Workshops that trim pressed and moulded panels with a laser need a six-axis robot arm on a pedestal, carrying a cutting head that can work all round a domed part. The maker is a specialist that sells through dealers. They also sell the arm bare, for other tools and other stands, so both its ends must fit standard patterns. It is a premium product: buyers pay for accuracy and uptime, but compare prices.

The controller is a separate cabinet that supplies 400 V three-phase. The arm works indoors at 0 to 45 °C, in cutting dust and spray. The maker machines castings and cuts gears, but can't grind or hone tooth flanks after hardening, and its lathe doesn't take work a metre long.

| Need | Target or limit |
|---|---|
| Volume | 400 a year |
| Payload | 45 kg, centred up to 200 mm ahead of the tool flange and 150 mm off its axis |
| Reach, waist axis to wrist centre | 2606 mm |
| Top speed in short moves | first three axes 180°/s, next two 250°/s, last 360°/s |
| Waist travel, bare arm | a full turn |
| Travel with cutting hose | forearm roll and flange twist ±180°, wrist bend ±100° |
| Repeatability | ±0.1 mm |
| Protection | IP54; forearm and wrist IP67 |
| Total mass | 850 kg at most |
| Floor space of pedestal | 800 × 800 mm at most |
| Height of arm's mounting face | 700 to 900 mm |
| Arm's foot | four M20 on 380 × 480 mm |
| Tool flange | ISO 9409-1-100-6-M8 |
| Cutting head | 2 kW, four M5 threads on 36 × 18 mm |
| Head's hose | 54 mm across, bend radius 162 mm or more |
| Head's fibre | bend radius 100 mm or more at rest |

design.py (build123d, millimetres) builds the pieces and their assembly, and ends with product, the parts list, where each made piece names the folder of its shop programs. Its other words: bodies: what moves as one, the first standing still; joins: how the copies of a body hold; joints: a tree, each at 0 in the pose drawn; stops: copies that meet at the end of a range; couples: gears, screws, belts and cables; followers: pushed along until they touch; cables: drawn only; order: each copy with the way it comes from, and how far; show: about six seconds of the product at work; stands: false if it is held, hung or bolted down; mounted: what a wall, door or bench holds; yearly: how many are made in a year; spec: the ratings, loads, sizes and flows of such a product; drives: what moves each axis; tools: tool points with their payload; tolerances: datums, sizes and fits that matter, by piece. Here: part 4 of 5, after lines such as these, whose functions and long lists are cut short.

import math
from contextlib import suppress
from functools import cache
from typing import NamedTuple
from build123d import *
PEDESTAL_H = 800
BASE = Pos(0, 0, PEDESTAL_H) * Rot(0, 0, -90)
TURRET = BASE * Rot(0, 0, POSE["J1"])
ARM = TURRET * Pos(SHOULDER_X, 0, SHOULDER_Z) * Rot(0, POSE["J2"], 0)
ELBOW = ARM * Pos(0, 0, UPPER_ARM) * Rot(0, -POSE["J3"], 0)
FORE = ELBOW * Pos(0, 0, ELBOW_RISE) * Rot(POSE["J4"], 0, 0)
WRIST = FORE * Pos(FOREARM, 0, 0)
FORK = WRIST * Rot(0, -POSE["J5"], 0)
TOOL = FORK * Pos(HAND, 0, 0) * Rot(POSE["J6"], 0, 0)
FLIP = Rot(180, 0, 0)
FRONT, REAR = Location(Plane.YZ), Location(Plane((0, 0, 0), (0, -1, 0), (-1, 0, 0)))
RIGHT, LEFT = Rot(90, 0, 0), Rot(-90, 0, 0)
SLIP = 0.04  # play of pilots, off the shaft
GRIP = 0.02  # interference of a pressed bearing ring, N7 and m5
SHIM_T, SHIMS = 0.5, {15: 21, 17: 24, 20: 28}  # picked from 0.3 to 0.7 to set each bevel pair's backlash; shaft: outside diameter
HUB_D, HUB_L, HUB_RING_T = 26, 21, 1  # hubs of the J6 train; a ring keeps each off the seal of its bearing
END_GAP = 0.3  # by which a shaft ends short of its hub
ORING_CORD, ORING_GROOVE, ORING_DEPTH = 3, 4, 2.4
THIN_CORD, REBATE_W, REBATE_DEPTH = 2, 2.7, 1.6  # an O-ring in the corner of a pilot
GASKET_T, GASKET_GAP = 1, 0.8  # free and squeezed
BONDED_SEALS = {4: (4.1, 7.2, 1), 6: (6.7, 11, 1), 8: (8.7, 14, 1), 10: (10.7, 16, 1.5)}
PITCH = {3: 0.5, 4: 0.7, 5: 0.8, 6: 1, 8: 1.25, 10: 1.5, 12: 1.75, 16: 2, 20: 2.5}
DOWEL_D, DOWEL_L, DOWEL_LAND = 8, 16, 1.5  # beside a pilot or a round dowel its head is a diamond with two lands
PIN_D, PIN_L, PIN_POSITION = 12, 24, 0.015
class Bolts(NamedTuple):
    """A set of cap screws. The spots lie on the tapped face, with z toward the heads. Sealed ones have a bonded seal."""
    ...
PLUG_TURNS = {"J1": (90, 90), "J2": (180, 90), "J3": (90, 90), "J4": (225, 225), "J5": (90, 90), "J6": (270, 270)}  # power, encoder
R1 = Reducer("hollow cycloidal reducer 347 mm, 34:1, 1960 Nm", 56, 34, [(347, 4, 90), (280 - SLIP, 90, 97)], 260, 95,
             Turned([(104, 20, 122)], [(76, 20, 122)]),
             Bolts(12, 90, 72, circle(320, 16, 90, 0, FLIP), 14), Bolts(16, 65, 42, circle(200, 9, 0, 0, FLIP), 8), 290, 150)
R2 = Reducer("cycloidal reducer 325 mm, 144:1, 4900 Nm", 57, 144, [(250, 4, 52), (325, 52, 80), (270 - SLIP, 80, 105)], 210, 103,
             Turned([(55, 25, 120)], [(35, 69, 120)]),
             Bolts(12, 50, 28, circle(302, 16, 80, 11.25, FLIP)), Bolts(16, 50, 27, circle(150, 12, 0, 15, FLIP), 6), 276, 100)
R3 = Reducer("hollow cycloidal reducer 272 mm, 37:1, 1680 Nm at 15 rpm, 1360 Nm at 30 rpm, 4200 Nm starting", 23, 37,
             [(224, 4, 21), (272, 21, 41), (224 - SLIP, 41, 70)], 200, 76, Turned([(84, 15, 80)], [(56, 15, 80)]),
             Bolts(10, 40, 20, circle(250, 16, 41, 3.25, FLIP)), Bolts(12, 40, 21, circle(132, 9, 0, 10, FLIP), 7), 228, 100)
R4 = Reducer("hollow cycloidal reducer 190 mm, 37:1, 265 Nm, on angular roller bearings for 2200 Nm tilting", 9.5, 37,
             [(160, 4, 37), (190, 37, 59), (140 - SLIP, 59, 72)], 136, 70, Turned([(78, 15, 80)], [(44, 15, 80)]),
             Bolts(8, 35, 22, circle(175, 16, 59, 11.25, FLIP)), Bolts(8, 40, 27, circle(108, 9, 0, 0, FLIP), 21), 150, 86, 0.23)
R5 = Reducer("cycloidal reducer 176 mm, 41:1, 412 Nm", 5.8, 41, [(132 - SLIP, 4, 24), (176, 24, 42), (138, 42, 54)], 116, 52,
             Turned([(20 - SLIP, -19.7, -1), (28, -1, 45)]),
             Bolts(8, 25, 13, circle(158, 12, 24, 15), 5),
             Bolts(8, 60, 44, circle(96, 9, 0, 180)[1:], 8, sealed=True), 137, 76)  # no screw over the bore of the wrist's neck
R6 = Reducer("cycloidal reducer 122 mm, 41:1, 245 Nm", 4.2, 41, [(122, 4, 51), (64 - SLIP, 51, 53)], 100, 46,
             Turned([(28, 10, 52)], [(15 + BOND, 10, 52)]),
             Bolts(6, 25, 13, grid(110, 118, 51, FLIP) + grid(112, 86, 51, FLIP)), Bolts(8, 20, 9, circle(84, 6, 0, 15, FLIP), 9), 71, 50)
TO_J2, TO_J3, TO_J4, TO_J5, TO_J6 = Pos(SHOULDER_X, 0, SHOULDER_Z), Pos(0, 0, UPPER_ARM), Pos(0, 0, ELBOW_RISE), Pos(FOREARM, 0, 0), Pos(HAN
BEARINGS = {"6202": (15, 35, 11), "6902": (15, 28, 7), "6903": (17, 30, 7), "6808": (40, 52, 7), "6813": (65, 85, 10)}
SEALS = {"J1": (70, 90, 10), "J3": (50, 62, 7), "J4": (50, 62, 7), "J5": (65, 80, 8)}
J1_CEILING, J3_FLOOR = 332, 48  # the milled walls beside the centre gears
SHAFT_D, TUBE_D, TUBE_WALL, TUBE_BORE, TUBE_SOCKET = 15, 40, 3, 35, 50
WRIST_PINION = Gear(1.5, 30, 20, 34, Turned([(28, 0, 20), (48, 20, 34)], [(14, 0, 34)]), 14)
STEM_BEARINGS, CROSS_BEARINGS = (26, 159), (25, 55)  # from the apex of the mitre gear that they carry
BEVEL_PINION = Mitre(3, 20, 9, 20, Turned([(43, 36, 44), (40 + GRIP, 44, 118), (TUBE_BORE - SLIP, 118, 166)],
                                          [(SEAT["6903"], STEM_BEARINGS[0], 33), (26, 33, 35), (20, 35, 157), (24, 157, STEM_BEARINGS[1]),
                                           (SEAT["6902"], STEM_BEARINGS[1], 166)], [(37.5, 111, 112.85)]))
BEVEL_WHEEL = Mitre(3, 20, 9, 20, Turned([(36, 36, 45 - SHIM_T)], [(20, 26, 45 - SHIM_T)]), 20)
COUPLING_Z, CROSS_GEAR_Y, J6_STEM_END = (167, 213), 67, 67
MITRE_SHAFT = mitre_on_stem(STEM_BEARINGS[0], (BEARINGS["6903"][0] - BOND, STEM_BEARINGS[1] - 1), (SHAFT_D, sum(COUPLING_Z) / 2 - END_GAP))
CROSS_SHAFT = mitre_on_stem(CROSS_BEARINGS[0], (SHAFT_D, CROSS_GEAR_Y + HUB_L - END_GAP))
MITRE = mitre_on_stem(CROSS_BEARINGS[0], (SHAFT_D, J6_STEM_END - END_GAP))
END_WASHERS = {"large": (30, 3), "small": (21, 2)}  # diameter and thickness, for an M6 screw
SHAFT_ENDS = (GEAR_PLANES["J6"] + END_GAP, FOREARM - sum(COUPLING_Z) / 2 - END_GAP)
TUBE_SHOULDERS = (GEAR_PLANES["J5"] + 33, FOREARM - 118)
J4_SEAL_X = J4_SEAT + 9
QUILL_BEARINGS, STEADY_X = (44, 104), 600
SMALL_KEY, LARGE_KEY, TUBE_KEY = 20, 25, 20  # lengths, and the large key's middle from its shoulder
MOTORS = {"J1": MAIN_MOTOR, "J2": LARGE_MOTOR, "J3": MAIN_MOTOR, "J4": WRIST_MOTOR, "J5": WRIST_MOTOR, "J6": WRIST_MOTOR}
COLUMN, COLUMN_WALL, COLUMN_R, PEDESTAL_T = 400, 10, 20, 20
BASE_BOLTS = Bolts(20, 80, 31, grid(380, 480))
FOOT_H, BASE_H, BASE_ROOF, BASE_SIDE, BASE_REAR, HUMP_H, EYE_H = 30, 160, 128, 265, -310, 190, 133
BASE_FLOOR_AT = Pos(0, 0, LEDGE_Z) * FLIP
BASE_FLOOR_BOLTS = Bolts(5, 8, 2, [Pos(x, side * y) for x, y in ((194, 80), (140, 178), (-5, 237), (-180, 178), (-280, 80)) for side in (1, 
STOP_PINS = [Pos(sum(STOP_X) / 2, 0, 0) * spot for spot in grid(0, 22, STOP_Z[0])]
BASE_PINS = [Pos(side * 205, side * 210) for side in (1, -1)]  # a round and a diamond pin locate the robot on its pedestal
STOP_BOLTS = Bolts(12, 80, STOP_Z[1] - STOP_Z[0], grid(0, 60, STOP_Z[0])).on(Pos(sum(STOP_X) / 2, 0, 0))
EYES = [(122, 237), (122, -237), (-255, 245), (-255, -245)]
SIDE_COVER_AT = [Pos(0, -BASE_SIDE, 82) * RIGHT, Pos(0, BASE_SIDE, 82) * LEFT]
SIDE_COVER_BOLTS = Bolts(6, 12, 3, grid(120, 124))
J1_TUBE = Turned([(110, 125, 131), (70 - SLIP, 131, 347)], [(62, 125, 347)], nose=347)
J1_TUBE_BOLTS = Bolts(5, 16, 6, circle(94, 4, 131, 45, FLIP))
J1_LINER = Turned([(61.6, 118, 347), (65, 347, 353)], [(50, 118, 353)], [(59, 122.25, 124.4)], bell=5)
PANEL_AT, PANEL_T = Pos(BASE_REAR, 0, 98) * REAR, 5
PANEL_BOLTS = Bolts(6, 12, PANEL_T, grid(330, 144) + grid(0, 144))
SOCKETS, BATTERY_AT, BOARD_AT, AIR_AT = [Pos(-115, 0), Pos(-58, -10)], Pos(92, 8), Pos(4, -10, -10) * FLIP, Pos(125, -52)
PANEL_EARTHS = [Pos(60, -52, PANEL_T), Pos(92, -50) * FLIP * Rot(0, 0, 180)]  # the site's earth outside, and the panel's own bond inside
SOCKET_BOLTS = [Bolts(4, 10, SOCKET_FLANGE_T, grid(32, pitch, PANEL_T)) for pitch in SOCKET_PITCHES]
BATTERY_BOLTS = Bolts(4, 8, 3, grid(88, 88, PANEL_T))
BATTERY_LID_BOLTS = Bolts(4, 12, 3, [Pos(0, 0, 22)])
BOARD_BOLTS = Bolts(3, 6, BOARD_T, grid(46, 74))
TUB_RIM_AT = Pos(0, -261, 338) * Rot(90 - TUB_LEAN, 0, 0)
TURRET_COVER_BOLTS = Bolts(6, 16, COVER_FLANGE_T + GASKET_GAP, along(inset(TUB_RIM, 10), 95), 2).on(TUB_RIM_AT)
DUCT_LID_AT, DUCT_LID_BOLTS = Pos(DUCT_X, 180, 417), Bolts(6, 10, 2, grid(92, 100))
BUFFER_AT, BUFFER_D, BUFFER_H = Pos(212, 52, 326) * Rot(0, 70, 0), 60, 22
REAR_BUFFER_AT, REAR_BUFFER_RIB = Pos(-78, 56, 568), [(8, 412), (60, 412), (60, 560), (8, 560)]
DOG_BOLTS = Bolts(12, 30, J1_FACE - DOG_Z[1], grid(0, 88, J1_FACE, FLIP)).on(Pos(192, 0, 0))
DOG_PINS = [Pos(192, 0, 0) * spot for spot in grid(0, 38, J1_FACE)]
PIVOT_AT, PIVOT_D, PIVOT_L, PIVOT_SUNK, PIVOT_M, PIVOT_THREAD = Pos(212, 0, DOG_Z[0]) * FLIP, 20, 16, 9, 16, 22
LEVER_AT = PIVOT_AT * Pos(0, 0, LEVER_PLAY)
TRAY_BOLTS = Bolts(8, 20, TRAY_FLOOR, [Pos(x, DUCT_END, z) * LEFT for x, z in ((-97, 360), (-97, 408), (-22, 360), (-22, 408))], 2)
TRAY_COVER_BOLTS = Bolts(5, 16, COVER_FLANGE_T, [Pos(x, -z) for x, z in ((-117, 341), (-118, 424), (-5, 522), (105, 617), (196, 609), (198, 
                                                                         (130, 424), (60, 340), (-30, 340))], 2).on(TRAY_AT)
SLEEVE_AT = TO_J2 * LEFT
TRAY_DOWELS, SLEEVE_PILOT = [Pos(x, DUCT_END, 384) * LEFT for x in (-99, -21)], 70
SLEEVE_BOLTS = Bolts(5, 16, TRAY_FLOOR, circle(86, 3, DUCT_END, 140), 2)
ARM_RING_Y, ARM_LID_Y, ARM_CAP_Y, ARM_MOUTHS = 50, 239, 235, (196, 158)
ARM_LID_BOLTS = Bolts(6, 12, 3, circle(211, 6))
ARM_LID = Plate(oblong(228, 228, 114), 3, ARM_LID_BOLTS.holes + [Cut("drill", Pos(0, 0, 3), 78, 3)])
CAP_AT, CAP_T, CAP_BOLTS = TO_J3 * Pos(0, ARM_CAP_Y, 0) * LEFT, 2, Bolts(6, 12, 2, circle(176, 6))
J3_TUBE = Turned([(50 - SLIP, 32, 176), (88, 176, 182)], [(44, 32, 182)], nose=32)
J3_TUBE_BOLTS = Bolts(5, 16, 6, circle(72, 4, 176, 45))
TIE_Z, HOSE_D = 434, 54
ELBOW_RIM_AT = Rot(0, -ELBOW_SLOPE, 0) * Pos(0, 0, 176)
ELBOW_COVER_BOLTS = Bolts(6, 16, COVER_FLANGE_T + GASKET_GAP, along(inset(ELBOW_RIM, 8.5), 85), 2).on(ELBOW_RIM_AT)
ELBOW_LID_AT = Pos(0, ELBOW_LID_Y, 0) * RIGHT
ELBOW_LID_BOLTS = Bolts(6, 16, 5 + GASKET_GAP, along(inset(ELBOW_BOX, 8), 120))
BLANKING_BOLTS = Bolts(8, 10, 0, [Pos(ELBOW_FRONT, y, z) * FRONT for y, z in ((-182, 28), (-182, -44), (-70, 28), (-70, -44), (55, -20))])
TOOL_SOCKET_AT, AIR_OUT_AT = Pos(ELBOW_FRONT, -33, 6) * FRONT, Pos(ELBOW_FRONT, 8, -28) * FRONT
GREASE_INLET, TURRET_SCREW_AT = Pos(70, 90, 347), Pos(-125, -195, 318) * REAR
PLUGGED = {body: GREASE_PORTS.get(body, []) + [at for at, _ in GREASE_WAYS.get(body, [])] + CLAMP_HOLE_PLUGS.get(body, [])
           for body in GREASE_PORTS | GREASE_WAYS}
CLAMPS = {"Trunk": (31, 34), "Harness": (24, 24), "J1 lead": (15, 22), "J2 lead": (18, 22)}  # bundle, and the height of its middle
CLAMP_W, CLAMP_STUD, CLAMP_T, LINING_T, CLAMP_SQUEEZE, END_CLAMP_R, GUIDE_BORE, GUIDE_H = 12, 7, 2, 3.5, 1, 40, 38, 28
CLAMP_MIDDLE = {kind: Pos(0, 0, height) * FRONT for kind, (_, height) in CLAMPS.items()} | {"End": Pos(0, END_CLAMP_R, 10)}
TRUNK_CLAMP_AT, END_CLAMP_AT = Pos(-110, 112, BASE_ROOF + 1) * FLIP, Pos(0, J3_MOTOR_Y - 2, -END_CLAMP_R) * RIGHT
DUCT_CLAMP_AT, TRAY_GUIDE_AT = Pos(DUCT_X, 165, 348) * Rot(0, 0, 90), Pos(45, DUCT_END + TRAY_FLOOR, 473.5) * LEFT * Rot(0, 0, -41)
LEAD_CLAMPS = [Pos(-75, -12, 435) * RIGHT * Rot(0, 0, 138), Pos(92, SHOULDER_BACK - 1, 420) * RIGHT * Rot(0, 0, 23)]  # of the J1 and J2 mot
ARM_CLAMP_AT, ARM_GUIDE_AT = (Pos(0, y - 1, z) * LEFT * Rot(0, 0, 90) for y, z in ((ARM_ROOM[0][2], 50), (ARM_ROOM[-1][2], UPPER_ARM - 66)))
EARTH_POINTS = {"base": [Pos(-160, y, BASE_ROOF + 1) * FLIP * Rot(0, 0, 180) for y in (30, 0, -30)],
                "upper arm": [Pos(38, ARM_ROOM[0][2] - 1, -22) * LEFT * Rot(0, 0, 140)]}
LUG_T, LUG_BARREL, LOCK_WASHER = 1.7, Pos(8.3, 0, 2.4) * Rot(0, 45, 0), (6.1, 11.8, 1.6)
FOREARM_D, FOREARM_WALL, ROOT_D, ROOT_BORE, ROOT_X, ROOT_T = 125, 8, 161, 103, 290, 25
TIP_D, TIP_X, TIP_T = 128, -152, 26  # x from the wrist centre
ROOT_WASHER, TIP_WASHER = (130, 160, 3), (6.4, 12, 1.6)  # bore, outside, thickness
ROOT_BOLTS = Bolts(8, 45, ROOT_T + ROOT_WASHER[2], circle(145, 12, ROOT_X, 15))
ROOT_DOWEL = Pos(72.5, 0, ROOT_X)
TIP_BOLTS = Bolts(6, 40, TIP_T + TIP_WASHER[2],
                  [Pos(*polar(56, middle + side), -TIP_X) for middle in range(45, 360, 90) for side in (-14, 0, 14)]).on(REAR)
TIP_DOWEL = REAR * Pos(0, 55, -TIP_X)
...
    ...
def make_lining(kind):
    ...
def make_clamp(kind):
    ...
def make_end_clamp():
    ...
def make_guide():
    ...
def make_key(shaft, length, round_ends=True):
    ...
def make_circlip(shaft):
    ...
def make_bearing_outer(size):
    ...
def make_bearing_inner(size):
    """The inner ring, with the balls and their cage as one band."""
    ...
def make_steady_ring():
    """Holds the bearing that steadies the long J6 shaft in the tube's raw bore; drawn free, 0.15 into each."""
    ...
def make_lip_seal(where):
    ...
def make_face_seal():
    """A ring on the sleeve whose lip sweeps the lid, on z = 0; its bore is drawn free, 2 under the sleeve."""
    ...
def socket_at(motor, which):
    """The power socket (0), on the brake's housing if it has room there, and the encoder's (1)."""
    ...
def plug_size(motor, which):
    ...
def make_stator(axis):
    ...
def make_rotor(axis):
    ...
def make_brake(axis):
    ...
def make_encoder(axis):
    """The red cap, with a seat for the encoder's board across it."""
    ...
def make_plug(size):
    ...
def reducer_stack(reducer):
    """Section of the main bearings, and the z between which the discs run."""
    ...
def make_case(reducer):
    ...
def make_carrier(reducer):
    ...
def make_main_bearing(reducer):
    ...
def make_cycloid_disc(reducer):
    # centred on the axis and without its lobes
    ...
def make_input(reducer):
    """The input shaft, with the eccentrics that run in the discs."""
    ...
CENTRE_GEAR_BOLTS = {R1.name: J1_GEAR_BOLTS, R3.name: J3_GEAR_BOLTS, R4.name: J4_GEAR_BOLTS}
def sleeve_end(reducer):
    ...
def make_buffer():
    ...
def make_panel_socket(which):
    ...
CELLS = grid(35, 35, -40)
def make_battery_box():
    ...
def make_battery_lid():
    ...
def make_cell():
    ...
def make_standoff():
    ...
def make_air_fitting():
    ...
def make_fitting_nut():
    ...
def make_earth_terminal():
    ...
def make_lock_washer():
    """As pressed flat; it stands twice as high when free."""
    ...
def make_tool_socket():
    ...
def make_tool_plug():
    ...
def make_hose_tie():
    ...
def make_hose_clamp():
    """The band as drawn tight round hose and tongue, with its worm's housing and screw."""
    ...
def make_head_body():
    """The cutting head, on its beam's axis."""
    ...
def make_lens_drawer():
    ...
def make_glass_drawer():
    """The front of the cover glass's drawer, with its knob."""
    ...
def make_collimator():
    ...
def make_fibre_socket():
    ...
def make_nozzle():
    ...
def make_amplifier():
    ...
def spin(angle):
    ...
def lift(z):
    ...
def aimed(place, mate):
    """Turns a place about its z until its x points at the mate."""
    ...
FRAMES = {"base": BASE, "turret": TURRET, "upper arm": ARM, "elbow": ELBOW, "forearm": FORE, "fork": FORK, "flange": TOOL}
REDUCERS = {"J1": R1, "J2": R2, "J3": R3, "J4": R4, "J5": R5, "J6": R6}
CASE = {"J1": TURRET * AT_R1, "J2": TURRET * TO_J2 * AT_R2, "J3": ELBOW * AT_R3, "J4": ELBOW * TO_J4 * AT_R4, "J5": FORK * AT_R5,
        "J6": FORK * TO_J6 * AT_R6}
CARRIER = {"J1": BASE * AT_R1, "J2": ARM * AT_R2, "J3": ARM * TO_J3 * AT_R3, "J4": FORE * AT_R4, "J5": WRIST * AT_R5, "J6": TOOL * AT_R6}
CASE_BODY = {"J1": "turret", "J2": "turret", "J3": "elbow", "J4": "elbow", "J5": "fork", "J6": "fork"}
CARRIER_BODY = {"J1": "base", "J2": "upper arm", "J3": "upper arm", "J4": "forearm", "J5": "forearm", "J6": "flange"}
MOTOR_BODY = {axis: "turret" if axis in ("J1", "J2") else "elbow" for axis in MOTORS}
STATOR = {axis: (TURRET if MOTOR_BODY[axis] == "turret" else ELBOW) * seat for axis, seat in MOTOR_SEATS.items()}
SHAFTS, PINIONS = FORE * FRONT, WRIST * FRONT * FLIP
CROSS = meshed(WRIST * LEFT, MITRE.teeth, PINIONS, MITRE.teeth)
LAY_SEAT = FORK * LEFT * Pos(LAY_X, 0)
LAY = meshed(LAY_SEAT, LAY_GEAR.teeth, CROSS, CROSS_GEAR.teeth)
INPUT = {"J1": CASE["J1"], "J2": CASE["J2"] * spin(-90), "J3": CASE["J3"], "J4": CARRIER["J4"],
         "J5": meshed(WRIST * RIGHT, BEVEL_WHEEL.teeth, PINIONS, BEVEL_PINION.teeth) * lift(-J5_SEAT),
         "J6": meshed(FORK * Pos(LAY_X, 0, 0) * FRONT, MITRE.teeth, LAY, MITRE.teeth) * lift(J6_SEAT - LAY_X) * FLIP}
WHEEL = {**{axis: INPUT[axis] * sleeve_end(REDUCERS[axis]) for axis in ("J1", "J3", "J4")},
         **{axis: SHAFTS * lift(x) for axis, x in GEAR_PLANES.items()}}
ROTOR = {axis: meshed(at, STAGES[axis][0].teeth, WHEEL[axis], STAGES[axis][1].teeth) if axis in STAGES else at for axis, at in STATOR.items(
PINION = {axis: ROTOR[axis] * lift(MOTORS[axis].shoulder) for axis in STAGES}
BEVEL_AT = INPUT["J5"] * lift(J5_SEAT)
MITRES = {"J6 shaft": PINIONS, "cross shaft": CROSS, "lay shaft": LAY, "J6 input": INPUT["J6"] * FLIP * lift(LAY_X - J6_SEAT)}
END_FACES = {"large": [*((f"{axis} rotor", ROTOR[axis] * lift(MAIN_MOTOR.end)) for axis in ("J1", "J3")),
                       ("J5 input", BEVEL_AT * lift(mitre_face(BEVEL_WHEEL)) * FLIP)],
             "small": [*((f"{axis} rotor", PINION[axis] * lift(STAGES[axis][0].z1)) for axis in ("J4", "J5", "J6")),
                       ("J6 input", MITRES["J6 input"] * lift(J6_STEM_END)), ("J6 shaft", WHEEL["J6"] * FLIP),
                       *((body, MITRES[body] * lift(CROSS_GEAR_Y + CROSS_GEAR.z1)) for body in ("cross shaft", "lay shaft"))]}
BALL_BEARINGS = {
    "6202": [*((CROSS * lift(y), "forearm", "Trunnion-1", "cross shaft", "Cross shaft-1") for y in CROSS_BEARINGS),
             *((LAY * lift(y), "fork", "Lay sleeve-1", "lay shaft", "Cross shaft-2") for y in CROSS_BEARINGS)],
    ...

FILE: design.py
# Dowels: place (z out of the piece that it is pressed into), body, and that piece.
DOWELS = [(TURRET * TRAY_DOWELS[0], "turret", "Turret-1")]
# A pilot or the round dowel centres each of these joints, so its diamond dowel only sets the angle.
DIAMOND_DOWELS = [(aimed(pilot * at, pilot), body, piece) for pilot, at, body, piece in (
    *((CARRIER[axis], REDUCERS[axis].dowel, CARRIER_BODY[axis], piece)
      for axis, piece in zip(REDUCERS, ("Base-1", "Upper arm-1", "Upper arm-1", "Forearm adapter-1", "Wrist body-1", "Tool flange-1"))),
    (SHAFTS, ROOT_DOWEL, "forearm", "Forearm adapter-1"), (WRIST, TIP_DOWEL, "forearm", "Wrist body-1"),
    (TOOL * FRONT, FLANGE_DOWEL * FLIP, "flange", "Tool disc-1"))] + [(TURRET * aimed(*TRAY_DOWELS[::-1]), "turret", "Turret-1")]
# The pins of the stop block and the dog: place, body, and the piece that they are pressed into.
SHEAR_PINS = [*((BASE * at, "base", "Base-1") for at in STOP_PINS), *((TURRET * at * FLIP, "turret", "Turret-1") for at in DOG_PINS)]
DIAMOND_AT = BASE * Location(Plane(BASE_PINS[1].position, BASE_PINS[0].position, (0, 0, 1)))
SMALL_KEYS = [*(SHAFTS * key_at(SHAFT_D, end - out * SMALL_KEY / 2) for end, out in zip(SHAFT_ENDS, (-1, 1))),
              *(at * key_at(SHAFT_D, stem_end(gear) - SMALL_KEY / 2)
                for at, gear in zip(MITRES.values(), (MITRE_SHAFT, CROSS_SHAFT, CROSS_SHAFT, MITRE)))]
HUB_RINGS = [WHEEL["J6"] * lift(HUB_L), PINIONS * lift(COUPLING_Z[0] - HUB_RING_T), *(at * lift(CROSS_GEAR_Y - HUB_RING_T) for at in (CROSS, LAY))]
IN_GROOVE, IN_REBATE = lift(ORING_DEPTH / 2), lift(REBATE_DEPTH / 2)
SQUEEZED, ON_GASKET = lift((GASKET_GAP - GASKET_T) / 2), lift(GASKET_GAP)
PLUG_AT = [{axis: STATOR[axis] * socket_at(motor, which) * spin(PLUG_TURNS[axis][which]) for axis, motor in MOTORS.items()}
           for which in (0, 1)]
POWER_PLUGS = {"Large motor plug": ("J2",), "Main motor plug": ("J1", "J3"), "Wrist motor plug": ("J4", "J5", "J6")}
PANEL_PLACE, HARNESS_CLAMPS = BASE * PANEL_AT, [TURRET * DUCT_CLAMP_AT, ARM * ARM_CLAMP_AT]
EARTH_TERMINALS = [*(PANEL_PLACE * at for at in PANEL_EARTHS), *(FRAMES[body] * at for body, points in EARTH_POINTS.items() for at in points)]
POST_PLACES = [(where, frame * at) for where, frame in (("elbow", ELBOW), ("forearm", FORE), ("tool", TOOL)) for at in POST_AT[where]]
KEEPERS = [at * keeper_at(where) for where, at in POST_PLACES]
POST_BODY = {"elbow": "elbow", "forearm": "forearm", "tool": "flange"}
CHEEKS = [TOOL * RIGHT * lift(BRACKET_W / 2 - CHEEK_T), TOOL * RIGHT * lift(-BRACKET_W / 2)]
BRACKET_BACK_AT, BRACKET_FRONT_AT, HEAD_AT = TOOL * FRONT * lift(BRACKET_X[0]), TOOL * FRONT * lift(BRACKET_X[1] - BRACKET_T), TOOL * Pos(HEAD_X, 0, 0)

# Every set of cap screws, with the body that it moves with. Grade 12.9; earth screws have lock washers, the rest but plugs locking compound.
SCREWS = {
    **{f"{axis} case screw": [(CASE_BODY[axis], reducer.case_bolts.on(CASE[axis]))] for axis, reducer in REDUCERS.items()},
    **{f"{axis} carrier screw": [(CARRIER_BODY[axis], reducer.carrier_bolts.on(CARRIER[axis]))] for axis, reducer in REDUCERS.items()},
    **{f"{axis} motor screw": [(MOTOR_BODY[axis], motor.bolts.on(STATOR[axis]))] for axis, motor in MOTORS.items()},
    **{f"{axis} gear screw": [(f"{axis} input", CENTRE_GEAR_BOLTS[REDUCERS[axis].name].on(WHEEL[axis]))] for axis in ("J1", "J3", "J4")},
    **{f"{size.title()} end screw": [(body, Bolts(6, 12, END_WASHERS[size][1], [at])) for body, at in ends if body != "J4 rotor"]
       for size, ends in END_FACES.items()},
    "Long end screw": [("J4 rotor", Bolts(6, 35, END_WASHERS["small"][1], [END_FACES["small"][0][1]]))],
    "Side cover screw": [("base", SIDE_COVER_BOLTS.on(BASE * at)) for at in SIDE_COVER_AT],
    "Base floor screw": [("base", BASE_FLOOR_BOLTS.on(BASE * BASE_FLOOR_AT))],
    "Panel screw": [("base", PANEL_BOLTS.on(PANEL_PLACE))],
    "Socket screw": [("base", bolts.on(PANEL_PLACE * at)) for at, bolts in zip(SOCKETS, SOCKET_BOLTS)],
    "Battery box screw": [("base", BATTERY_BOLTS.on(PANEL_PLACE * BATTERY_AT))],
    "Battery lid screw": [("base", BATTERY_LID_BOLTS.on(PANEL_PLACE * BATTERY_AT))],
    "Board screw": [("base", BOARD_BOLTS.on(PANEL_PLACE * BOARD_AT))],
    "Earth screw": [("base", Bolts(6, 8, LUG_T + LOCK_WASHER[2], [PANEL_PLACE * at])) for at in PANEL_EARTHS],
    "Bonding screw": [(body, Bolts(6, 12, LUG_T + LOCK_WASHER[2], points).on(FRAMES[body])) for body, points in EARTH_POINTS.items()],
    "Stop block screw": [("base", STOP_BOLTS.on(BASE))],
    "J1 tube screw": [("base", J1_TUBE_BOLTS.on(BASE))],
    "Dog screw": [("turret", DOG_BOLTS.on(TURRET))],
    "Turret cover screw": [("turret", TURRET_COVER_BOLTS.on(TURRET))],
    "Duct lid screw": [("turret", DUCT_LID_BOLTS.on(TURRET * DUCT_LID_AT))],
    "Tray screw": [("turret", TRAY_BOLTS.on(TURRET))],
    "Sleeve screw": [("turret", SLEEVE_BOLTS.on(TURRET * SLEEVE_AT))],
    "Cable cover screw": [("turret", TRAY_COVER_BOLTS.on(TURRET))],
    "Grease plug": [("turret", Bolts(10, 16, 0, [TURRET * GREASE_INLET], sealed=True))],
    "Turret blanking screw": [("turret", Bolts(10, 10, 0, [TURRET * TURRET_SCREW_AT]))],
    "Arm lid screw": [("upper arm", ARM_LID_BOLTS.on(ARM * LEFT * lift(ARM_LID_Y)))],
    "Elbow cap screw": [("upper arm", CAP_BOLTS.on(ARM * CAP_AT))],
    "J3 tube screw": [("upper arm", J3_TUBE_BOLTS.on(ARM * TO_J3 * LEFT))],
    "Elbow cover screw": [("elbow", ELBOW_COVER_BOLTS.on(ELBOW))],
    "Elbow lid screw": [("elbow", ELBOW_LID_BOLTS.on(ELBOW * ELBOW_LID_AT))],

    "Blanking screw": [("elbow", BLANKING_BOLTS.on(ELBOW))],
    "Forearm screw": [("forearm", ROOT_BOLTS.on(SHAFTS))],
    "Cartridge screw": [("forearm", QUILL_BOLTS.on(WRIST * REAR))],
    "Wrist screw": [("forearm", TIP_BOLTS.on(WRIST))],
    "Trunnion screw": [("forearm", TRUNNION_BOLTS.on(WRIST * LEFT))],
    "Lay sleeve screw": [("fork", LAY_BOLTS.on(LAY_SEAT))],
    "Gear lid screw": [("fork", GEAR_LID_BOLTS.on(FORK * GEAR_LID_AT))],
    "J5 cap screw": [("fork", J5_CAP_BOLTS.on(CASE["J5"]))],
    "Wrist grease plug": [("fork", Bolts(6, 8, 0, [at], sealed=True))
                          for at in (CASE["J5"] * lift(J5_CAP.outside[-1][2]), *(FORK * port for port in GEAR_ROOM_PORTS))],
    "Flange screw": [("flange", FLANGE_BOLTS.on(TOOL * FRONT))],
    "Mount screw": [("flange", MOUNT_BOLTS.on(TOOL * FRONT))],
    "Bracket screw": [("flange", BRACKET_BOLTS.on(BRACKET_BACK_AT))],
    "Head screw": [("flange", HEAD_BOLTS.on(BRACKET_FRONT_AT))],
    "Amplifier screw": [("flange", AMPLIFIER_BOLTS.on(CHEEKS[0] * AMPLIFIER_AT))],
    "Post screw": [(POST_BODY[where], POST_BOLTS[where].on(at)) for where, at in POST_PLACES[:3]],
    "Tool post screw": [("flange", POST_BOLTS["tool"].on(POST_PLACES[3][1]))],
    "Keeper screw": [(POST_BODY[where], KEEPER_BOLTS.on(at * keeper_at(where))) for where, at in POST_PLACES],
}
SEALED = {"J5 carrier screw": "J5 carrier seal", "Trunnion screw": "Trunnion seal", "Grease plug": "Inlet seal",
          "Wrist grease plug": "Wrist inlet seal"}


def copies(piece, places):
    return [place * piece for place in places]


def screws(name):
    return [head * lift(bolts.washer) * make_cap_screw(bolts.m, bolts.length) for _, bolts in SCREWS[name] for head in bolts.heads]


def bonded_seals(name):
    return [head * make_ring(*BONDED_SEALS[bolts.m]) for _, bolts in SCREWS[name] for head in bolts.heads]


def main_bearings(axis):
    section, z0, z1 = reducer_stack(REDUCERS[axis])
    return copies(make_main_bearing(REDUCERS[axis]), [CARRIER[axis] * lift(z) for z in (z0 - section, z1)])


def discs(axis):
    _, z0, z1 = reducer_stack(REDUCERS[axis])
    return copies(make_cycloid_disc(REDUCERS[axis]), [CARRIER[axis] * lift(z) for z in (z0, (z0 + z1) / 2 + 1)])


def rings(make, size):
    return copies(make(size), [row[0] for row in BALL_BEARINGS[size]])


if __name__ == "__main__":
    assembly = Compound(children=[
        BASE * lift(-PEDESTAL_H) * make_floor_plate(),  # Floor plate-1
        BASE * lift(PEDESTAL_T - PEDESTAL_H) * make_column(),  # Column-1
        BASE * lift(-PEDESTAL_T) * make_top_plate(),  # Top plate-1
        BASE * BASE_PINS[0] * make_round_pin(),  # Round pin-1
        DIAMOND_AT * make_diamond_pin(),  # Diamond pin-1
        BASE * make_base(),  # Base-1
        *copies(make_base_bolt(), BASE_BOLTS.on(BASE).heads),  # Base bolt
        *copies(make_ring(21, 37, 3), BASE_BOLTS.on(BASE * lift(-3)).heads),  # Base washer
        *copies(make_base_nut(), BASE_BOLTS.on(BASE * lift(-PEDESTAL_T - 18)).spots),  # Base nut
        *copies(make_eye_bolt(), [BASE * Pos(*eye, EYE_H) * spin(70) for eye in EYES]),  # Eye bolt
        *copies(make_side_cover(), [BASE * at for at in SIDE_COVER_AT]),  # Side cover
        BASE * BASE_FLOOR_AT * make_base_floor(),  # Base floor-1
        BASE * make_j1_cable_tube(),  # J1 cable tube-1
        BASE * make_j1_liner(),  # J1 liner-1
        BASE * lift(J1_LINER.grooves[0][1]) * make_circlip(62),  # Liner circlip-1
        PANEL_PLACE * make_connector_panel(),  # Connector panel-1
        PANEL_PLACE * SOCKETS[0] * make_panel_socket(0),  # Power socket-1
        PANEL_PLACE * SOCKETS[1] * make_panel_socket(1),  # Signal socket-1
        PANEL_PLACE * BATTERY_AT * make_battery_box(),  # Battery box-1
        PANEL_PLACE * BATTERY_AT * make_battery_lid(),  # Battery lid-1
        *copies(make_cell(), [PANEL_PLACE * BATTERY_AT * at for at in CELLS]),  # Cell
        PANEL_PLACE * BOARD_AT * make_backup_board(),  # Backup board-1
        *copies(make_standoff(), [PANEL_PLACE * BOARD_AT * spot * FLIP for spot in BOARD_BOLTS.spots]),  # Standoff
        PANEL_PLACE * AIR_AT * lift(PANEL_T) * make_air_fitting(),  # Air fitting-1
        PANEL_PLACE * AIR_AT * FLIP * make_fitting_nut(),  # Fitting nut-1
        ELBOW * AIR_OUT_AT * make_air_fitting(),  # Air fitting-2
        TOOL * FRONT * MOUNT_AIR_AT * make_air_fitting(),  # Air fitting-3
        *copies(make_earth_terminal(), EARTH_TERMINALS),  # Earth terminal
        *copies(make_lock_washer(), [at * lift(LUG_T) for at in EARTH_TERMINALS]),  # Earth washer
        BASE * make_stop_block(),  # Stop block-1
        BASE * lift(J1_TUBE.outside[0][2]) * IN_REBATE * make_o_ring(70, THIN_CORD),  # J1 tube O-ring-1
        BASE * TRUNK_CLAMP_AT * make_clamp("Trunk"),  # Trunk clamp-1
        BASE * TRUNK_CLAMP_AT * CLAMP_MIDDLE["Trunk"] * make_lining("Trunk"),  # Trunk lining-1
        *copies(make_clamp("Harness"), HARNESS_CLAMPS),  # Harness clamp
        *copies(make_lining("Harness"), [at * CLAMP_MIDDLE["Harness"] for at in HARNESS_CLAMPS]),  # Harness lining
        *copies(make_guide(), [TURRET * TRAY_GUIDE_AT, ARM * ARM_GUIDE_AT]),  # Harness guide
        TURRET * LEAD_CLAMPS[0] * make_clamp("J1 lead"),  # J1 lead clamp-1
        TURRET * LEAD_CLAMPS[0] * CLAMP_MIDDLE["J1 lead"] * make_lining("J1 lead"),  # J1 lead lining-1
        TURRET * LEAD_CLAMPS[1] * make_clamp("J2 lead"),  # J2 lead clamp-1
        TURRET * LEAD_CLAMPS[1] * CLAMP_MIDDLE["J2 lead"] * make_lining("J2 lead"),  # J2 lead lining-1
        ELBOW * END_CLAMP_AT * make_end_clamp(),  # End clamp-1
        ELBOW * END_CLAMP_AT * CLAMP_MIDDLE["End"] * make_lining("Harness"),  # End lining-1
        *copies(make_flush_plug(), [FRAMES[body] * at for body, ports in PLUGGED.items() for at in ports]),  # Flush plug

        TURRET * make_turret(),  # Turret-1
        TURRET * TUB_RIM_AT * SQUEEZED * make_turret_gasket(),  # Turret gasket-1
        TURRET * make_turret_cover(),  # Turret cover-1
        TURRET * DUCT_LID_AT * make_duct_lid(),  # Duct lid-1
        TURRET * make_cable_tray(),  # Cable tray-1
        TURRET * make_cable_cover(),  # Cable cover-1
        TURRET * SLEEVE_AT * make_cable_sleeve(),  # Cable sleeve-1
        TURRET * SLEEVE_AT * lift(ARM_LID_Y + ARM_LID.t) * make_face_seal(),  # J2 face seal-1
        TURRET * make_stop_dog(),  # Stop dog-1
        TURRET * LEVER_AT * make_stop_bar(),  # Stop bar-1
        TURRET * PIVOT_AT * make_pivot_screw(),  # Pivot screw-1
        TURRET * PIVOT_AT * lift(PIVOT_L) * FLIP * IN_REBATE * make_o_ring(PIVOT_D, THIN_CORD),  # Friction O-ring-1
        *copies(make_buffer(), [TURRET * BUFFER_AT, TURRET * REAR_BUFFER_AT]),  # Buffer
        TURRET * lift(344) * FLIP * make_lip_seal("J1"),  # J1 lip seal-1

        ARM * make_upper_arm(),  # Upper arm-1
        ARM * LEFT * lift(ARM_LID_Y) * make_arm_lid(),  # Arm lid-1
        ARM * CAP_AT * make_elbow_cap(),  # Elbow cap-1
        ARM * TO_J3 * LEFT * make_j3_cable_tube(),  # J3 cable tube-1
        ARM * TO_J3 * LEFT * lift(J3_TUBE.outside[0][2]) * FLIP * IN_REBATE * make_o_ring(50, THIN_CORD),  # J3 tube O-ring-1
        ARM * lift(TIE_Z) * make_hose_tie(),  # Hose tie-1

        ELBOW * make_elbow_housing(),  # Elbow housing-1
        ELBOW * make_elbow_cover(),  # Elbow cover-1
        ELBOW * ELBOW_RIM_AT * SQUEEZED * make_elbow_gasket(),  # Elbow gasket-1
        ELBOW * ELBOW_LID_AT * SQUEEZED * make_elbow_lid_gasket(),  # Elbow lid gasket-1
        ELBOW * ELBOW_LID_AT * ON_GASKET * make_elbow_lid(),  # Elbow lid-1
        ELBOW * LEFT * lift(J3_FLOOR - 9) * make_lip_seal("J3"),  # J3 lip seal-1
        ELBOW * TOOL_SOCKET_AT * make_tool_socket(),  # Tool socket-1
        ELBOW * TOOL_SOCKET_AT * make_tool_plug(),  # Tool plug-1

        SHAFTS * make_forearm_adapter(),  # Forearm adapter-1
        SHAFTS * lift(J4_SEAL_X) * FLIP * make_lip_seal("J4"),  # J4 lip seal-1
        FORE * make_forearm(),  # Forearm-1
        *copies(make_root_washer(), [SHAFTS * lift(ROOT_X + ROOT_T) * spin(angle) for angle in (0, 180)]),  # Root washer
        *copies(make_ring(*TIP_WASHER), [spot * lift(TIP_T) for spot in TIP_BOLTS.on(WRIST).spots]),  # Wrist washer
        SHAFTS * lift(ROOT_X) * IN_REBATE * make_o_ring(128, THIN_CORD),  # Forearm O-ring-1
        WRIST * REAR * lift(-TIP_X) * IN_REBATE * make_o_ring(90, THIN_CORD),  # Wrist O-ring-1
        WRIST * REAR * make_pinion_cartridge(),  # Pinion cartridge-1
        WRIST * REAR * lift(QUILL.grooves[0][1] + ORING_GROOVE / 2) * make_o_ring(61),  # Cartridge O-ring-1
        WRIST * make_wrist_body(),  # Wrist body-1
        WRIST * LEFT * make_trunnion(),  # Trunnion-1
        WRIST * LEFT * lift(TRUNNION.grooves[0][1] + ORING_GROOVE / 2) * make_o_ring(40),  # Trunnion O-ring-1
        FORK * make_wrist_fork(),  # Wrist fork-1
        FORK * LEFT * lift(50) * make_lip_seal("J5"),  # J5 lip seal-1
        LAY_SEAT * make_lay_sleeve(),  # Lay sleeve-1
        FORK * GEAR_LID_AT * SQUEEZED * make_gear_lid_gasket(),  # Gear lid gasket-1
        FORK * GEAR_LID_AT * ON_GASKET * make_gear_lid(),  # Gear lid-1
        CASE["J5"] * lift(R5.case[-1][2]) * SQUEEZED * make_j5_cap_gasket(),  # J5 cap gasket-1
        CASE["J5"] * make_j5_cap(),  # J5 cap-1
        TOOL * FRONT * make_tool_flange(),  # Tool flange-1

        STATOR["J1"] * make_stator("J1"),  # J1 stator-1
        ROTOR["J1"] * make_rotor("J1"),  # J1 rotor-1
        STATOR["J1"] * make_brake("J1"),  # J1 brake-1
        STATOR["J1"] * make_encoder("J1"),  # J1 encoder-1
        STATOR["J1"] * IN_REBATE * make_o_ring(round(MOTORS["J1"].spigot), THIN_CORD),  # J1 motor O-ring-1
        CASE["J1"] * make_case(R1),  # J1 reducer case-1
        CARRIER["J1"] * make_carrier(R1),  # J1 reducer carrier-1
        INPUT["J1"] * make_input(R1),  # J1 reducer input-1
        *discs("J1"),  # J1 cycloid disc
        *main_bearings("J1"),  # J1 main bearing
        CASE["J1"] * R1.joint_face * IN_GROOVE * make_o_ring(R1.case_ring),  # J1 case O-ring-1
        CARRIER["J1"] * IN_GROOVE * make_o_ring(R1.carrier_ring),  # J1 carrier O-ring-1
        STATOR["J2"] * make_stator("J2"),  # J2 stator-1
        ROTOR["J2"] * make_rotor("J2"),  # J2 rotor-1
        STATOR["J2"] * make_brake("J2"),  # J2 brake-1
        STATOR["J2"] * make_encoder("J2"),  # J2 encoder-1
        STATOR["J2"] * IN_REBATE * make_o_ring(round(MOTORS["J2"].spigot), THIN_CORD),  # J2 motor O-ring-1
        CASE["J2"] * make_case(R2),  # J2 reducer case-1
        CARRIER["J2"] * make_carrier(R2),  # J2 reducer carrier-1
        INPUT["J2"] * make_input(R2),  # J2 reducer input-1
        *discs("J2"),  # J2 cycloid disc
        *main_bearings("J2"),  # J2 main bearing
        CASE["J2"] * R2.joint_face * IN_GROOVE * make_o_ring(R2.case_ring),  # J2 case O-ring-1
        CARRIER["J2"] * IN_GROOVE * make_o_ring(R2.carrier_ring),  # J2 carrier O-ring-1
        STATOR["J3"] * make_stator("J3"),  # J3 stator-1
        ROTOR["J3"] * make_rotor("J3"),  # J3 rotor-1
        STATOR["J3"] * make_brake("J3"),  # J3 brake-1
        STATOR["J3"] * make_encoder("J3"),  # J3 encoder-1
        STATOR["J3"] * IN_REBATE * make_o_ring(round(MOTORS["J3"].spigot), THIN_CORD),  # J3 motor O-ring-1
        CASE["J3"] * make_case(R3),  # J3 reducer case-1
        CARRIER["J3"] * make_carrier(R3),  # J3 reducer carrier-1
        INPUT["J3"] * make_input(R3),  # J3 reducer input-1
        *discs("J3"),  # J3 cycloid disc
        *main_bearings("J3"),  # J3 main bearing
        CASE["J3"] * R3.joint_face * IN_GROOVE * make_o_ring(R3.case_ring),  # J3 case O-ring-1
        CARRIER["J3"] * IN_GROOVE * make_o_ring(R3.carrier_ring),  # J3 carrier O-ring-1
        STATOR["J4"] * make_stator("J4"),  # J4 stator-1
        ROTOR["J4"] * make_rotor("J4"),  # J4 rotor-1
        STATOR["J4"] * make_brake("J4"),  # J4 brake-1
        STATOR["J4"] * make_encoder("J4"),  # J4 encoder-1
        STATOR["J4"] * IN_REBATE * make_o_ring(round(MOTORS["J4"].spigot), THIN_CORD),  # J4 motor O-ring-1
        CASE["J4"] * make_case(R4),  # J4 reducer case-1
        CARRIER["J4"] * make_carrier(R4),  # J4 reducer carrier-1
        INPUT["J4"] * make_input(R4),  # J4 reducer input-1
        *discs("J4"),  # J4 cycloid disc
        *main_bearings("J4"),  # J4 main bearing
        CASE["J4"] * R4.joint_face * IN_GROOVE * make_o_ring(R4.case_ring),  # J4 case O-ring-1
        CARRIER["J4"] * IN_GROOVE * make_o_ring(R4.carrier_ring),  # J4 carrier O-ring-1
        STATOR["J5"] * make_stator("J5"),  # J5 stator-1
        ROTOR["J5"] * make_rotor("J5"),  # J5 rotor-1
        STATOR["J5"] * make_brake("J5"),  # J5 brake-1
        STATOR["J5"] * make_encoder("J5"),  # J5 encoder-1
        STATOR["J5"] * IN_REBATE * make_o_ring(round(MOTORS["J5"].spigot), THIN_CORD),  # J5 motor O-ring-1
        CASE["J5"] * make_case(R5),  # J5 reducer case-1
        CARRIER["J5"] * make_carrier(R5),  # J5 reducer carrier-1
        INPUT["J5"] * make_input(R5),  # J5 reducer input-1
        *discs("J5"),  # J5 cycloid disc
        *main_bearings("J5"),  # J5 main bearing
        CASE["J5"] * R5.joint_face * IN_GROOVE * make_o_ring(R5.case_ring),  # J5 case O-ring-1
        CARRIER["J5"] * IN_GROOVE * make_o_ring(R5.carrier_ring),  # J5 carrier O-ring-1
        STATOR["J6"] * make_stator("J6"),  # J6 stator-1
        ROTOR["J6"] * make_rotor("J6"),  # J6 rotor-1
        STATOR["J6"] * make_brake("J6"),  # J6 brake-1
        STATOR["J6"] * make_encoder("J6"),  # J6 encoder-1
        STATOR["J6"] * IN_REBATE * make_o_ring(round(MOTORS["J6"].spigot), THIN_CORD),  # J6 motor O-ring-1
        CASE["J6"] * make_case(R6),  # J6 reducer case-1
        CARRIER["J6"] * make_carrier(R6),  # J6 reducer carrier-1
        INPUT["J6"] * make_input(R6),  # J6 reducer input-1
        *discs("J6"),  # J6 cycloid disc
        *main_bearings("J6"),  # J6 main bearing
        CASE["J6"] * R6.joint_face * IN_GROOVE * make_o_ring(R6.case_ring),  # J6 case O-ring-1
        CARRIER["J6"] * IN_GROOVE * make_o_ring(R6.carrier_ring),  # J6 carrier O-ring-1
        *copies(make_plug(40), [PLUG_AT[0][axis] for axis in POWER_PLUGS["Large motor plug"]]),  # Large motor plug
        *copies(make_plug(23), [PLUG_AT[0][axis] for axis in POWER_PLUGS["Main motor plug"]]),  # Main motor plug
        *copies(make_plug(12), [PLUG_AT[0][axis] for axis in POWER_PLUGS["Wrist motor plug"]]),  # Wrist motor plug
        *copies(make_plug(12), PLUG_AT[1].values()),  # Encoder plug

        *copies(make_main_pinion(), [PINION["J1"], PINION["J3"]]),  # Main pinion
        PINION["J4"] * make_j4_pinion(),  # J4 pinion-1
        *copies(make_wrist_pinion(), [PINION["J5"], PINION["J6"] * lift(WRIST_PINION.z1) * FLIP]),  # Wrist pinion
        WHEEL["J1"] * make_j1_centre_gear(),  # J1 centre gear-1
        WHEEL["J3"] * make_j3_centre_gear(),  # J3 centre gear-1
        WHEEL["J4"] * make_j4_gear(),  # J4 gear-1
        WHEEL["J5"] * make_j5_gear(),  # J5 gear-1
        WHEEL["J6"] * make_j6_gear(),  # J6 gear-1
        SHAFTS * make_drive_tube(),  # Drive tube-1
        SHAFTS * make_seal_sleeve(),  # Seal sleeve-1
        SHAFTS * lift(STEADY_X - 2) * make_steady_ring(),  # Steady ring-1
        SHAFTS * make_drive_shaft(),  # Drive shaft-1
        PINIONS * make_bevel_pinion(),  # Bevel pinion-1
        BEVEL_AT * make_bevel_wheel(),  # Bevel wheel-1
        BEVEL_AT * lift(stem_end(BEVEL_WHEEL)) * make_shim(BEVEL_WHEEL.keyed, keyed=True),  # Bevel shim-1
        PINIONS * make_shaft_coupling(),  # Shaft coupling-1
        PINIONS * make_mitre_shaft(),  # Mitre shaft-1
        PINIONS * lift(STEM_BEARINGS[0] - SHIM_T) * make_shim(BEARINGS["6903"][0]),  # Stem shim-1
        MITRES["J6 input"] * make_mitre_gear(),  # Mitre gear-1
        *copies(make_shim(SHAFT_D), [at * lift(CROSS_BEARINGS[0] - SHIM_T) for at in (CROSS, LAY, MITRES["J6 input"])]),  # Mitre shim
        *copies(make_shim(SHAFT_D, HUB_RING_T), HUB_RINGS),  # Hub ring
        *copies(make_cross_shaft(), [CROSS, LAY]),  # Cross shaft
        *copies(make_bearing_spacer(), [CROSS, LAY]),  # Bearing spacer
        CROSS * lift(CROSS_GEAR_Y) * make_cross_gear(),  # Cross gear-1
        LAY * lift(CROSS_GEAR_Y) * make_lay_gear(),  # Lay gear-1
        *copies(make_key(SHAFT_D, SMALL_KEY, False), SMALL_KEYS),  # Small key
        *copies(make_key(TUBE_BORE, LARGE_KEY), [SHAFTS * key_at(TUBE_BORE, z) for z in (TUBE_SHOULDERS[0] + TUBE_KEY, TUBE_SHOULDERS[1] - TUBE_KEY)]),  # Large key
        *copies(make_ring(6.6, *END_WASHERS["large"]), [at for _, at in END_FACES["large"]]),  # Large end washer
        *copies(make_ring(6.6, *END_WASHERS["small"]), [at for _, at in END_FACES["small"]]),  # Small end washer

        PINIONS * lift(BEVEL_PINION.hub.grooves[0][1] + 0.05) * make_circlip(40),  # Circlip-1
        *rings(make_bearing_outer, "6202"),  # Bearing 6202 outer
        *rings(make_bearing_inner, "6202"),  # Bearing 6202 inner
        *rings(make_bearing_outer, "6902"),  # Bearing 6902 outer
        *rings(make_bearing_inner, "6902"),  # Bearing 6902 inner
        *rings(make_bearing_outer, "6903"),  # Bearing 6903 outer
        *rings(make_bearing_inner, "6903"),  # Bearing 6903 inner
        *rings(make_bearing_outer, "6808"),  # Bearing 6808 outer
        *rings(make_bearing_inner, "6808"),  # Bearing 6808 inner
        *rings(make_bearing_outer, "6813"),  # Bearing 6813 outer
        *rings(make_bearing_inner, "6813"),  # Bearing 6813 inner
        *copies(make_dowel(), [at * lift(-DOWEL_L / 2) for at, _, _ in DOWELS]),  # Dowel
        *copies(make_diamond_dowel(), [at for at, _, _ in DIAMOND_DOWELS]),  # Diamond dowel
        *copies(make_dowel(PIN_D + GRIP, PIN_L), [at * lift(-PIN_L / 2) for at, _, _ in SHEAR_PINS]),  # Shear pin

        TOOL * FRONT * make_tool_disc(),  # Tool disc-1
        TOOL * FRONT * make_tool_mount(),  # Tool mount-1
        *copies(make_bracket_cheek(), CHEEKS),  # Bracket cheek
        BRACKET_BACK_AT * make_bracket_back(),  # Bracket back-1
        BRACKET_FRONT_AT * make_bracket_front(),  # Bracket front-1
        TOOL * lift(BRACKET_TOP) * make_bracket_roof(),  # Bracket roof-1
        HEAD_AT * make_head_body(),  # Head body-1
        HEAD_AT * make_lens_drawer(),  # Lens drawer-1
        HEAD_AT * make_glass_drawer(),  # Glass drawer-1
        HEAD_AT * make_collimator(),  # Collimator-1
        HEAD_AT * make_fibre_socket(),  # Fibre socket-1
        HEAD_AT * make_nozzle(),  # Nozzle-1
        CHEEKS[0] * AMPLIFIER_AT * make_amplifier(),  # Height amplifier-1
        POST_PLACES[0][1] * make_elbow_post(),  # Elbow post-1
        *copies(make_forearm_post(), [at for _, at in POST_PLACES[1:3]]),  # Forearm post
        POST_PLACES[3][1] * make_tool_post(),  # Tool post-1
        *copies(make_hose_keeper(), KEEPERS),  # Hose keeper
        *copies(make_clamp_tongue(), [at * TONGUE_AT for at in KEEPERS]),  # Clamp tongue
        *copies(make_hose_clamp(), [at * BAND_AT for at in KEEPERS]),  # Hose clamp

        *screws("J1 case screw"),  # J1 case screw
        *screws("J2 case screw"),  # J2 case screw
        *screws("J3 case screw"),  # J3 case screw
        *screws("J4 case screw"),  # J4 case screw
        *screws("J5 case screw"),  # J5 case screw
        *screws("J6 case screw"),  # J6 case screw
        *screws("J1 carrier screw"),  # J1 carrier screw
        *screws("J2 carrier screw"),  # J2 carrier screw
        *screws("J3 carrier screw"),  # J3 carrier screw
        *screws("J4 carrier screw"),  # J4 carrier screw
        *screws("J5 carrier screw"),  # J5 carrier screw
        *screws("J6 carrier screw"),  # J6 carrier screw
        *screws("J1 motor screw"),  # J1 motor screw
        *screws("J2 motor screw"),  # J2 motor screw
        *screws("J3 motor screw"),  # J3 motor screw
        *screws("J4 motor screw"),  # J4 motor screw
        *screws("J5 motor screw"),  # J5 motor screw
        *screws("J6 motor screw"),  # J6 motor screw
        *screws("J1 gear screw"),  # J1 gear screw
        *screws("J3 gear screw"),  # J3 gear screw
        *screws("J4 gear screw"),  # J4 gear screw
        *screws("Large end screw"),  # Large end screw
        *screws("Small end screw"),  # Small end screw
        *screws("Long end screw"),  # Long end screw
        *screws("Side cover screw"),  # Side cover screw
        *screws("Base floor screw"),  # Base floor screw
        *screws("Panel screw"),  # Panel screw
        *screws("Socket screw"),  # Socket screw
        *screws("Battery box screw"),  # Battery box screw
        *screws("Battery lid screw"),  # Battery lid screw
        *screws("Board screw"),  # Board screw
        *screws("Earth screw"),  # Earth screw
        *screws("Bonding screw"),  # Bonding screw
        *screws("Stop block screw"),  # Stop block screw
        *screws("J1 tube screw"),  # J1 tube screw
        *screws("Dog screw"),  # Dog screw
        *screws("Turret cover screw"),  # Turret cover screw
        *screws("Duct lid screw"),  # Duct lid screw
        *screws("Tray screw"),  # Tray screw
        *screws("Sleeve screw"),  # Sleeve screw
        *screws("Cable cover screw"),  # Cable cover screw
        *screws("Grease plug"),  # Grease plug
        *screws("Turret blanking screw"),  # Turret blanking screw
        *screws("Arm lid screw"),  # Arm lid screw
        *screws("Elbow cap screw"),  # Elbow cap screw
        *screws("J3 tube screw"),  # J3 tube screw
        *screws("Elbow cover screw"),  # Elbow cover screw
        *screws("Elbow lid screw"),  # Elbow lid screw
        *screws("Blanking screw"),  # Blanking screw
        *screws("Forearm screw"),  # Forearm screw
        *screws("Cartridge screw"),  # Cartridge screw
        *screws("Wrist screw"),  # Wrist screw
        *screws("Trunnion screw"),  # Trunnion screw
        *screws("Lay sleeve screw"),  # Lay sleeve screw
        *screws("Gear lid screw"),  # Gear lid screw
        *screws("J5 cap screw"),  # J5 cap screw
        *screws("Wrist grease plug"),  # Wrist grease plug
        *screws("Flange screw"),  # Flange screw
        *screws("Mount screw"),  # Mount screw
        *screws("Bracket screw"),  # Bracket screw
        *screws("Head screw"),  # Head screw
        *screws("Amplifier screw"),  # Amplifier screw
        *screws("Post screw"),  # Post screw
        *screws("Tool post screw"),  # Tool post screw
        *screws("Keeper screw"),  # Keeper screw
        *bonded_seals("J5 carrier screw"),  # J5 carrier seal
        *bonded_seals("Trunnion screw"),  # Trunnion seal
        *bonded_seals("Grease plug"),  # Inlet seal
        *bonded_seals("Wrist grease plug"),  # Wrist inlet seal
    ])


# ================================================================ the product
YELLOW, GREY, DARK, BLACK, ZINC = "#f7cf14 paint", "#444344 paint", "#38343d paint", "#141414 paint", "#8f8a55 zinc steel"
IRON, CAST_ALU, BAR_ALU, SHEET_ALU = "cast iron", "aluminium A356", "aluminium 6061-T6", "aluminium 5052-H32"
S355, NBR = "structural steel S355", "rubber NBR"
MILD, C45, ALLOY, GEAR_STEEL = "mild steel S235", "steel C45", "alloy steel 42CrMo4", "case-hardening steel 16MnCr5"
MADE = [
    (MILD, DARK, ["Floor plate", "Column", "Top plate"]),
    (IRON, GREY, ["Base"]),
    (MILD, GREY, ["Base floor", "Side cover", "Connector panel"]),
    (IRON, YELLOW, ["Turret", "Upper arm"]),
    (CAST_ALU, YELLOW, ["Turret cover", "Cable tray", "Cable cover", "Elbow housing", "Elbow cover", "Forearm", "Wrist body", "Wrist fork"]),
    (MILD, YELLOW, ["Duct lid", "Arm lid"]),
    (S355, YELLOW, ["Stop dog", "Stop bar", "Root washer"]),
    (SHEET_ALU, YELLOW, ["Elbow lid", "Gear lid", "Elbow cap"]),
    (BAR_ALU, YELLOW, ["Forearm adapter"]),
    (BAR_ALU, BLACK, ["J5 cap", "Tool mount"]),
    ("acetal (POM)", "black plastic", ["Cable sleeve", "J1 liner"]),
    ("FR4", "green plastic", ["Backup board"]),
    (C45, "steel", ["J1 cable tube", "J3 cable tube", "Pinion cartridge", "Trunnion", "Lay sleeve", "Bearing spacer", "Seal sleeve"]),
    (C45, "blackened steel", ["Tool flange"]),
    (S355, "steel", ["Drive tube"]),
    (S355, ZINC, ["Elbow post", "Forearm post", "Tool post"]),
    (S355, GREY, ["Stop block"]),
    (NBR, "black rubber", ["Turret gasket", "Elbow gasket", "Elbow lid gasket", "Gear lid gasket", "J5 cap gasket"]),
    (ALLOY, "steel", ["Drive shaft", "Shaft coupling"]),
    (GEAR_STEEL, "steel", ["J3 centre gear", "J4 gear", "J4 pinion"]),
    # bought to drawing from a gear maker, who grinds their flanks
    (GEAR_STEEL, "ground steel", ["Main pinion", "J1 centre gear", "J5 gear", "J6 gear", "Wrist pinion", "Cross gear", "Lay gear",
                                  "Bevel pinion", "Bevel wheel", "Mitre shaft", "Cross shaft", "Mitre gear"]),
    (MILD, ZINC, ["Tool disc", "Bracket cheek", "Bracket back", "Bracket front", "Bracket roof", "Hose keeper", "Clamp tongue"]),
]


def xyz(vector):
    return [round(v, 4) for v in vector]


def thread(at, d, length, male=False, pitch=None):
    return {"male": male, "d": d, "pitch": pitch or PITCH[d], "from": xyz(at.position), "to": xyz((at * lift(-length)).position)}


def threads(cuts):
    return [thread(cut.at, cut.d, cut.depth) for cut in cuts]


def unit(name, material, finish, grams, tapped=()):
    return {"bought": name, "material": material, "finish": finish, "grams": round(grams, 1), **({"threads": list(tapped)} if tapped else {})}


def motor_pieces(axis):
    motor = MOTORS[axis]
    stubs = [thread(socket_at(motor, which) * lift(8), size, 8, True, 1.5 if size > 30 else 1)
             for which in (0, 1) for size in [plug_size(motor, which)]]
    return {f"{axis} stator": unit(motor.name, "steel", BLACK, 690 * motor.kg, stubs[:1]),
            f"{axis} rotor": unit(motor.name, "steel", "steel", 260 * motor.kg, threads([shaft_end(lift(motor.end - END_GAP))])),
            f"{axis} brake": unit(motor.name, "steel", "zinc steel", 30 * motor.kg),
            f"{axis} encoder": unit(motor.name, "PBT-GF30", "#c8201e plastic", 20 * motor.kg, stubs[1:]),
            f"{axis} motor O-ring": {"bought": f"ORING {round(motor.spigot)}x{THIN_CORD}"}}


def reducer_pieces(axis):
    reducer = REDUCERS[axis]
    ends = {"J2": [], "J5": [shaft_end(lift(reducer.input.outside[0][1]) * FLIP)], "J6": []}
    tapped = ends[axis] if axis in ends else CENTRE_GEAR_BOLTS[reducer.name].on(sleeve_end(reducer)).taps
    return {f"{axis} reducer case": unit(reducer.name, "steel", BLACK, 430 * reducer.kg, threads(J5_CAP_BOLTS.taps * (axis == "J5"))),
            f"{axis} reducer carrier": unit(reducer.name, "steel", "blackened steel", 390 * reducer.kg,
                                            threads(reducer.carrier_bolts.taps * (axis != "J5"))),
            f"{axis} reducer input": unit(reducer.name, "steel", "steel", 36 * reducer.kg, threads(tapped)),
            f"{axis} cycloid disc": unit(reducer.name, "bearing steel", "steel", 65 * reducer.kg),
            f"{axis} main bearing": unit(reducer.name, "bearing steel", "ground steel", 7 * reducer.kg),
            f"{axis} case O-ring": {"bought": f"ORING {reducer.case_ring}x{ORING_CORD}"},
            f"{axis} carrier O-ring": {"bought": f"ORING {reducer.carrier_ring}x{ORING_CORD}"}}


def clamp_pieces(name, kind, mount="on an M6 stud"):
    bundle = CLAMPS[kind][0]
    sold = f"two-screw cable clamp with rubber lining, {bundle - 2} to {bundle + 1} mm, {mount}"
    return {f"{name} clamp": unit(sold, "steel", "zinc steel", 1.4 * bundle, [thread(Location(), 6, CLAMP_STUD, True)]),
            f"{name} lining": unit(sold, "rubber EPDM", "black rubber", 0.17 * bundle)}


HEAD_NAME = "fibre laser cutting head 2 kW with height-sensing nozzle"
pieces = {
    **{name: {"folder": name.lower().replace(" ", "_"), "material": material, "finish": finish} for material, finish, names in MADE
       for name in names},
    **{name: {"bought": f"ISO4762 M{sets[0][1].m}x{sets[0][1].length}",
              "finish": "blackened steel" if sets[0][0] != "flange" else "zinc steel"} for name, sets in SCREWS.items()},
    **{name: entry for axis in MOTORS for name, entry in (motor_pieces(axis) | reducer_pieces(axis)).items()},
    **{f"Bearing {size} {ring}": unit(f"sealed deep-groove ball bearing {size} C3, {d} x {od} x {w}", "bearing steel", "ground steel",
                                      0.0022 * (od * od - d * d) * w) for size, (d, od, w) in BEARINGS.items() for ring in ("outer", "inner")},
    **{f"{axis} lip seal": unit(f"rotary shaft seal {d} x {od} x {w}, type A, nbr", "rubber NBR", "black rubber",
                                0.0017 * (od * od - d * d) * w) for axis, (d, od, w) in SEALS.items()},
    **{f"{size.title()} end washer": unit(f"shaft end washer 6.6 x {d} x {t}", "steel", "blackened steel", 0.0058 * d * d * t)
       for size, (d, t) in END_WASHERS.items()},
    **{seal: unit("bonded seal M{}, {} x {} x {}, nitrile".format(m, *BONDED_SEALS[m]), "steel", "zinc steel", 0.01 * m * m)
       for name, seal in SEALED.items() for m in [SCREWS[name][0][1].m]},
    **{f"{name} O-ring": {"bought": f"ORING {bore}x{THIN_CORD}"}
       for name, bore in (("J1 tube", 70), ("J3 tube", 50), ("Forearm", 128), ("Wrist", 90), ("Friction", PIVOT_D))},
    "Trunnion O-ring": {"bought": "ORING 40x3"},
    "Flush plug": {"bought": "ISO4026 M10x10", "finish": YELLOW},  # set in thread sealant
    "Pivot screw": unit("shoulder screw 20 x 25, M16, 12.9", "steel", "blackened steel", 167,
                        [thread(lift(-PIVOT_SUNK), PIVOT_M, PIVOT_THREAD, True)]),
    "Shear pin": unit(f"hardened dowel pin ISO 8734 {PIN_D} m6 x {PIN_L}", "bearing steel", "ground steel", 21),
    **{f"{head.title()} pin": unit(f"ground locating dowel pin {PIN_D} r6 x {PIN_L}, hardened, {head} head {PIN_D - SLIP:g} with cone",
                                   "bearing steel", "ground steel", grams) for head, grams in (("round", 20), ("diamond", 17))},
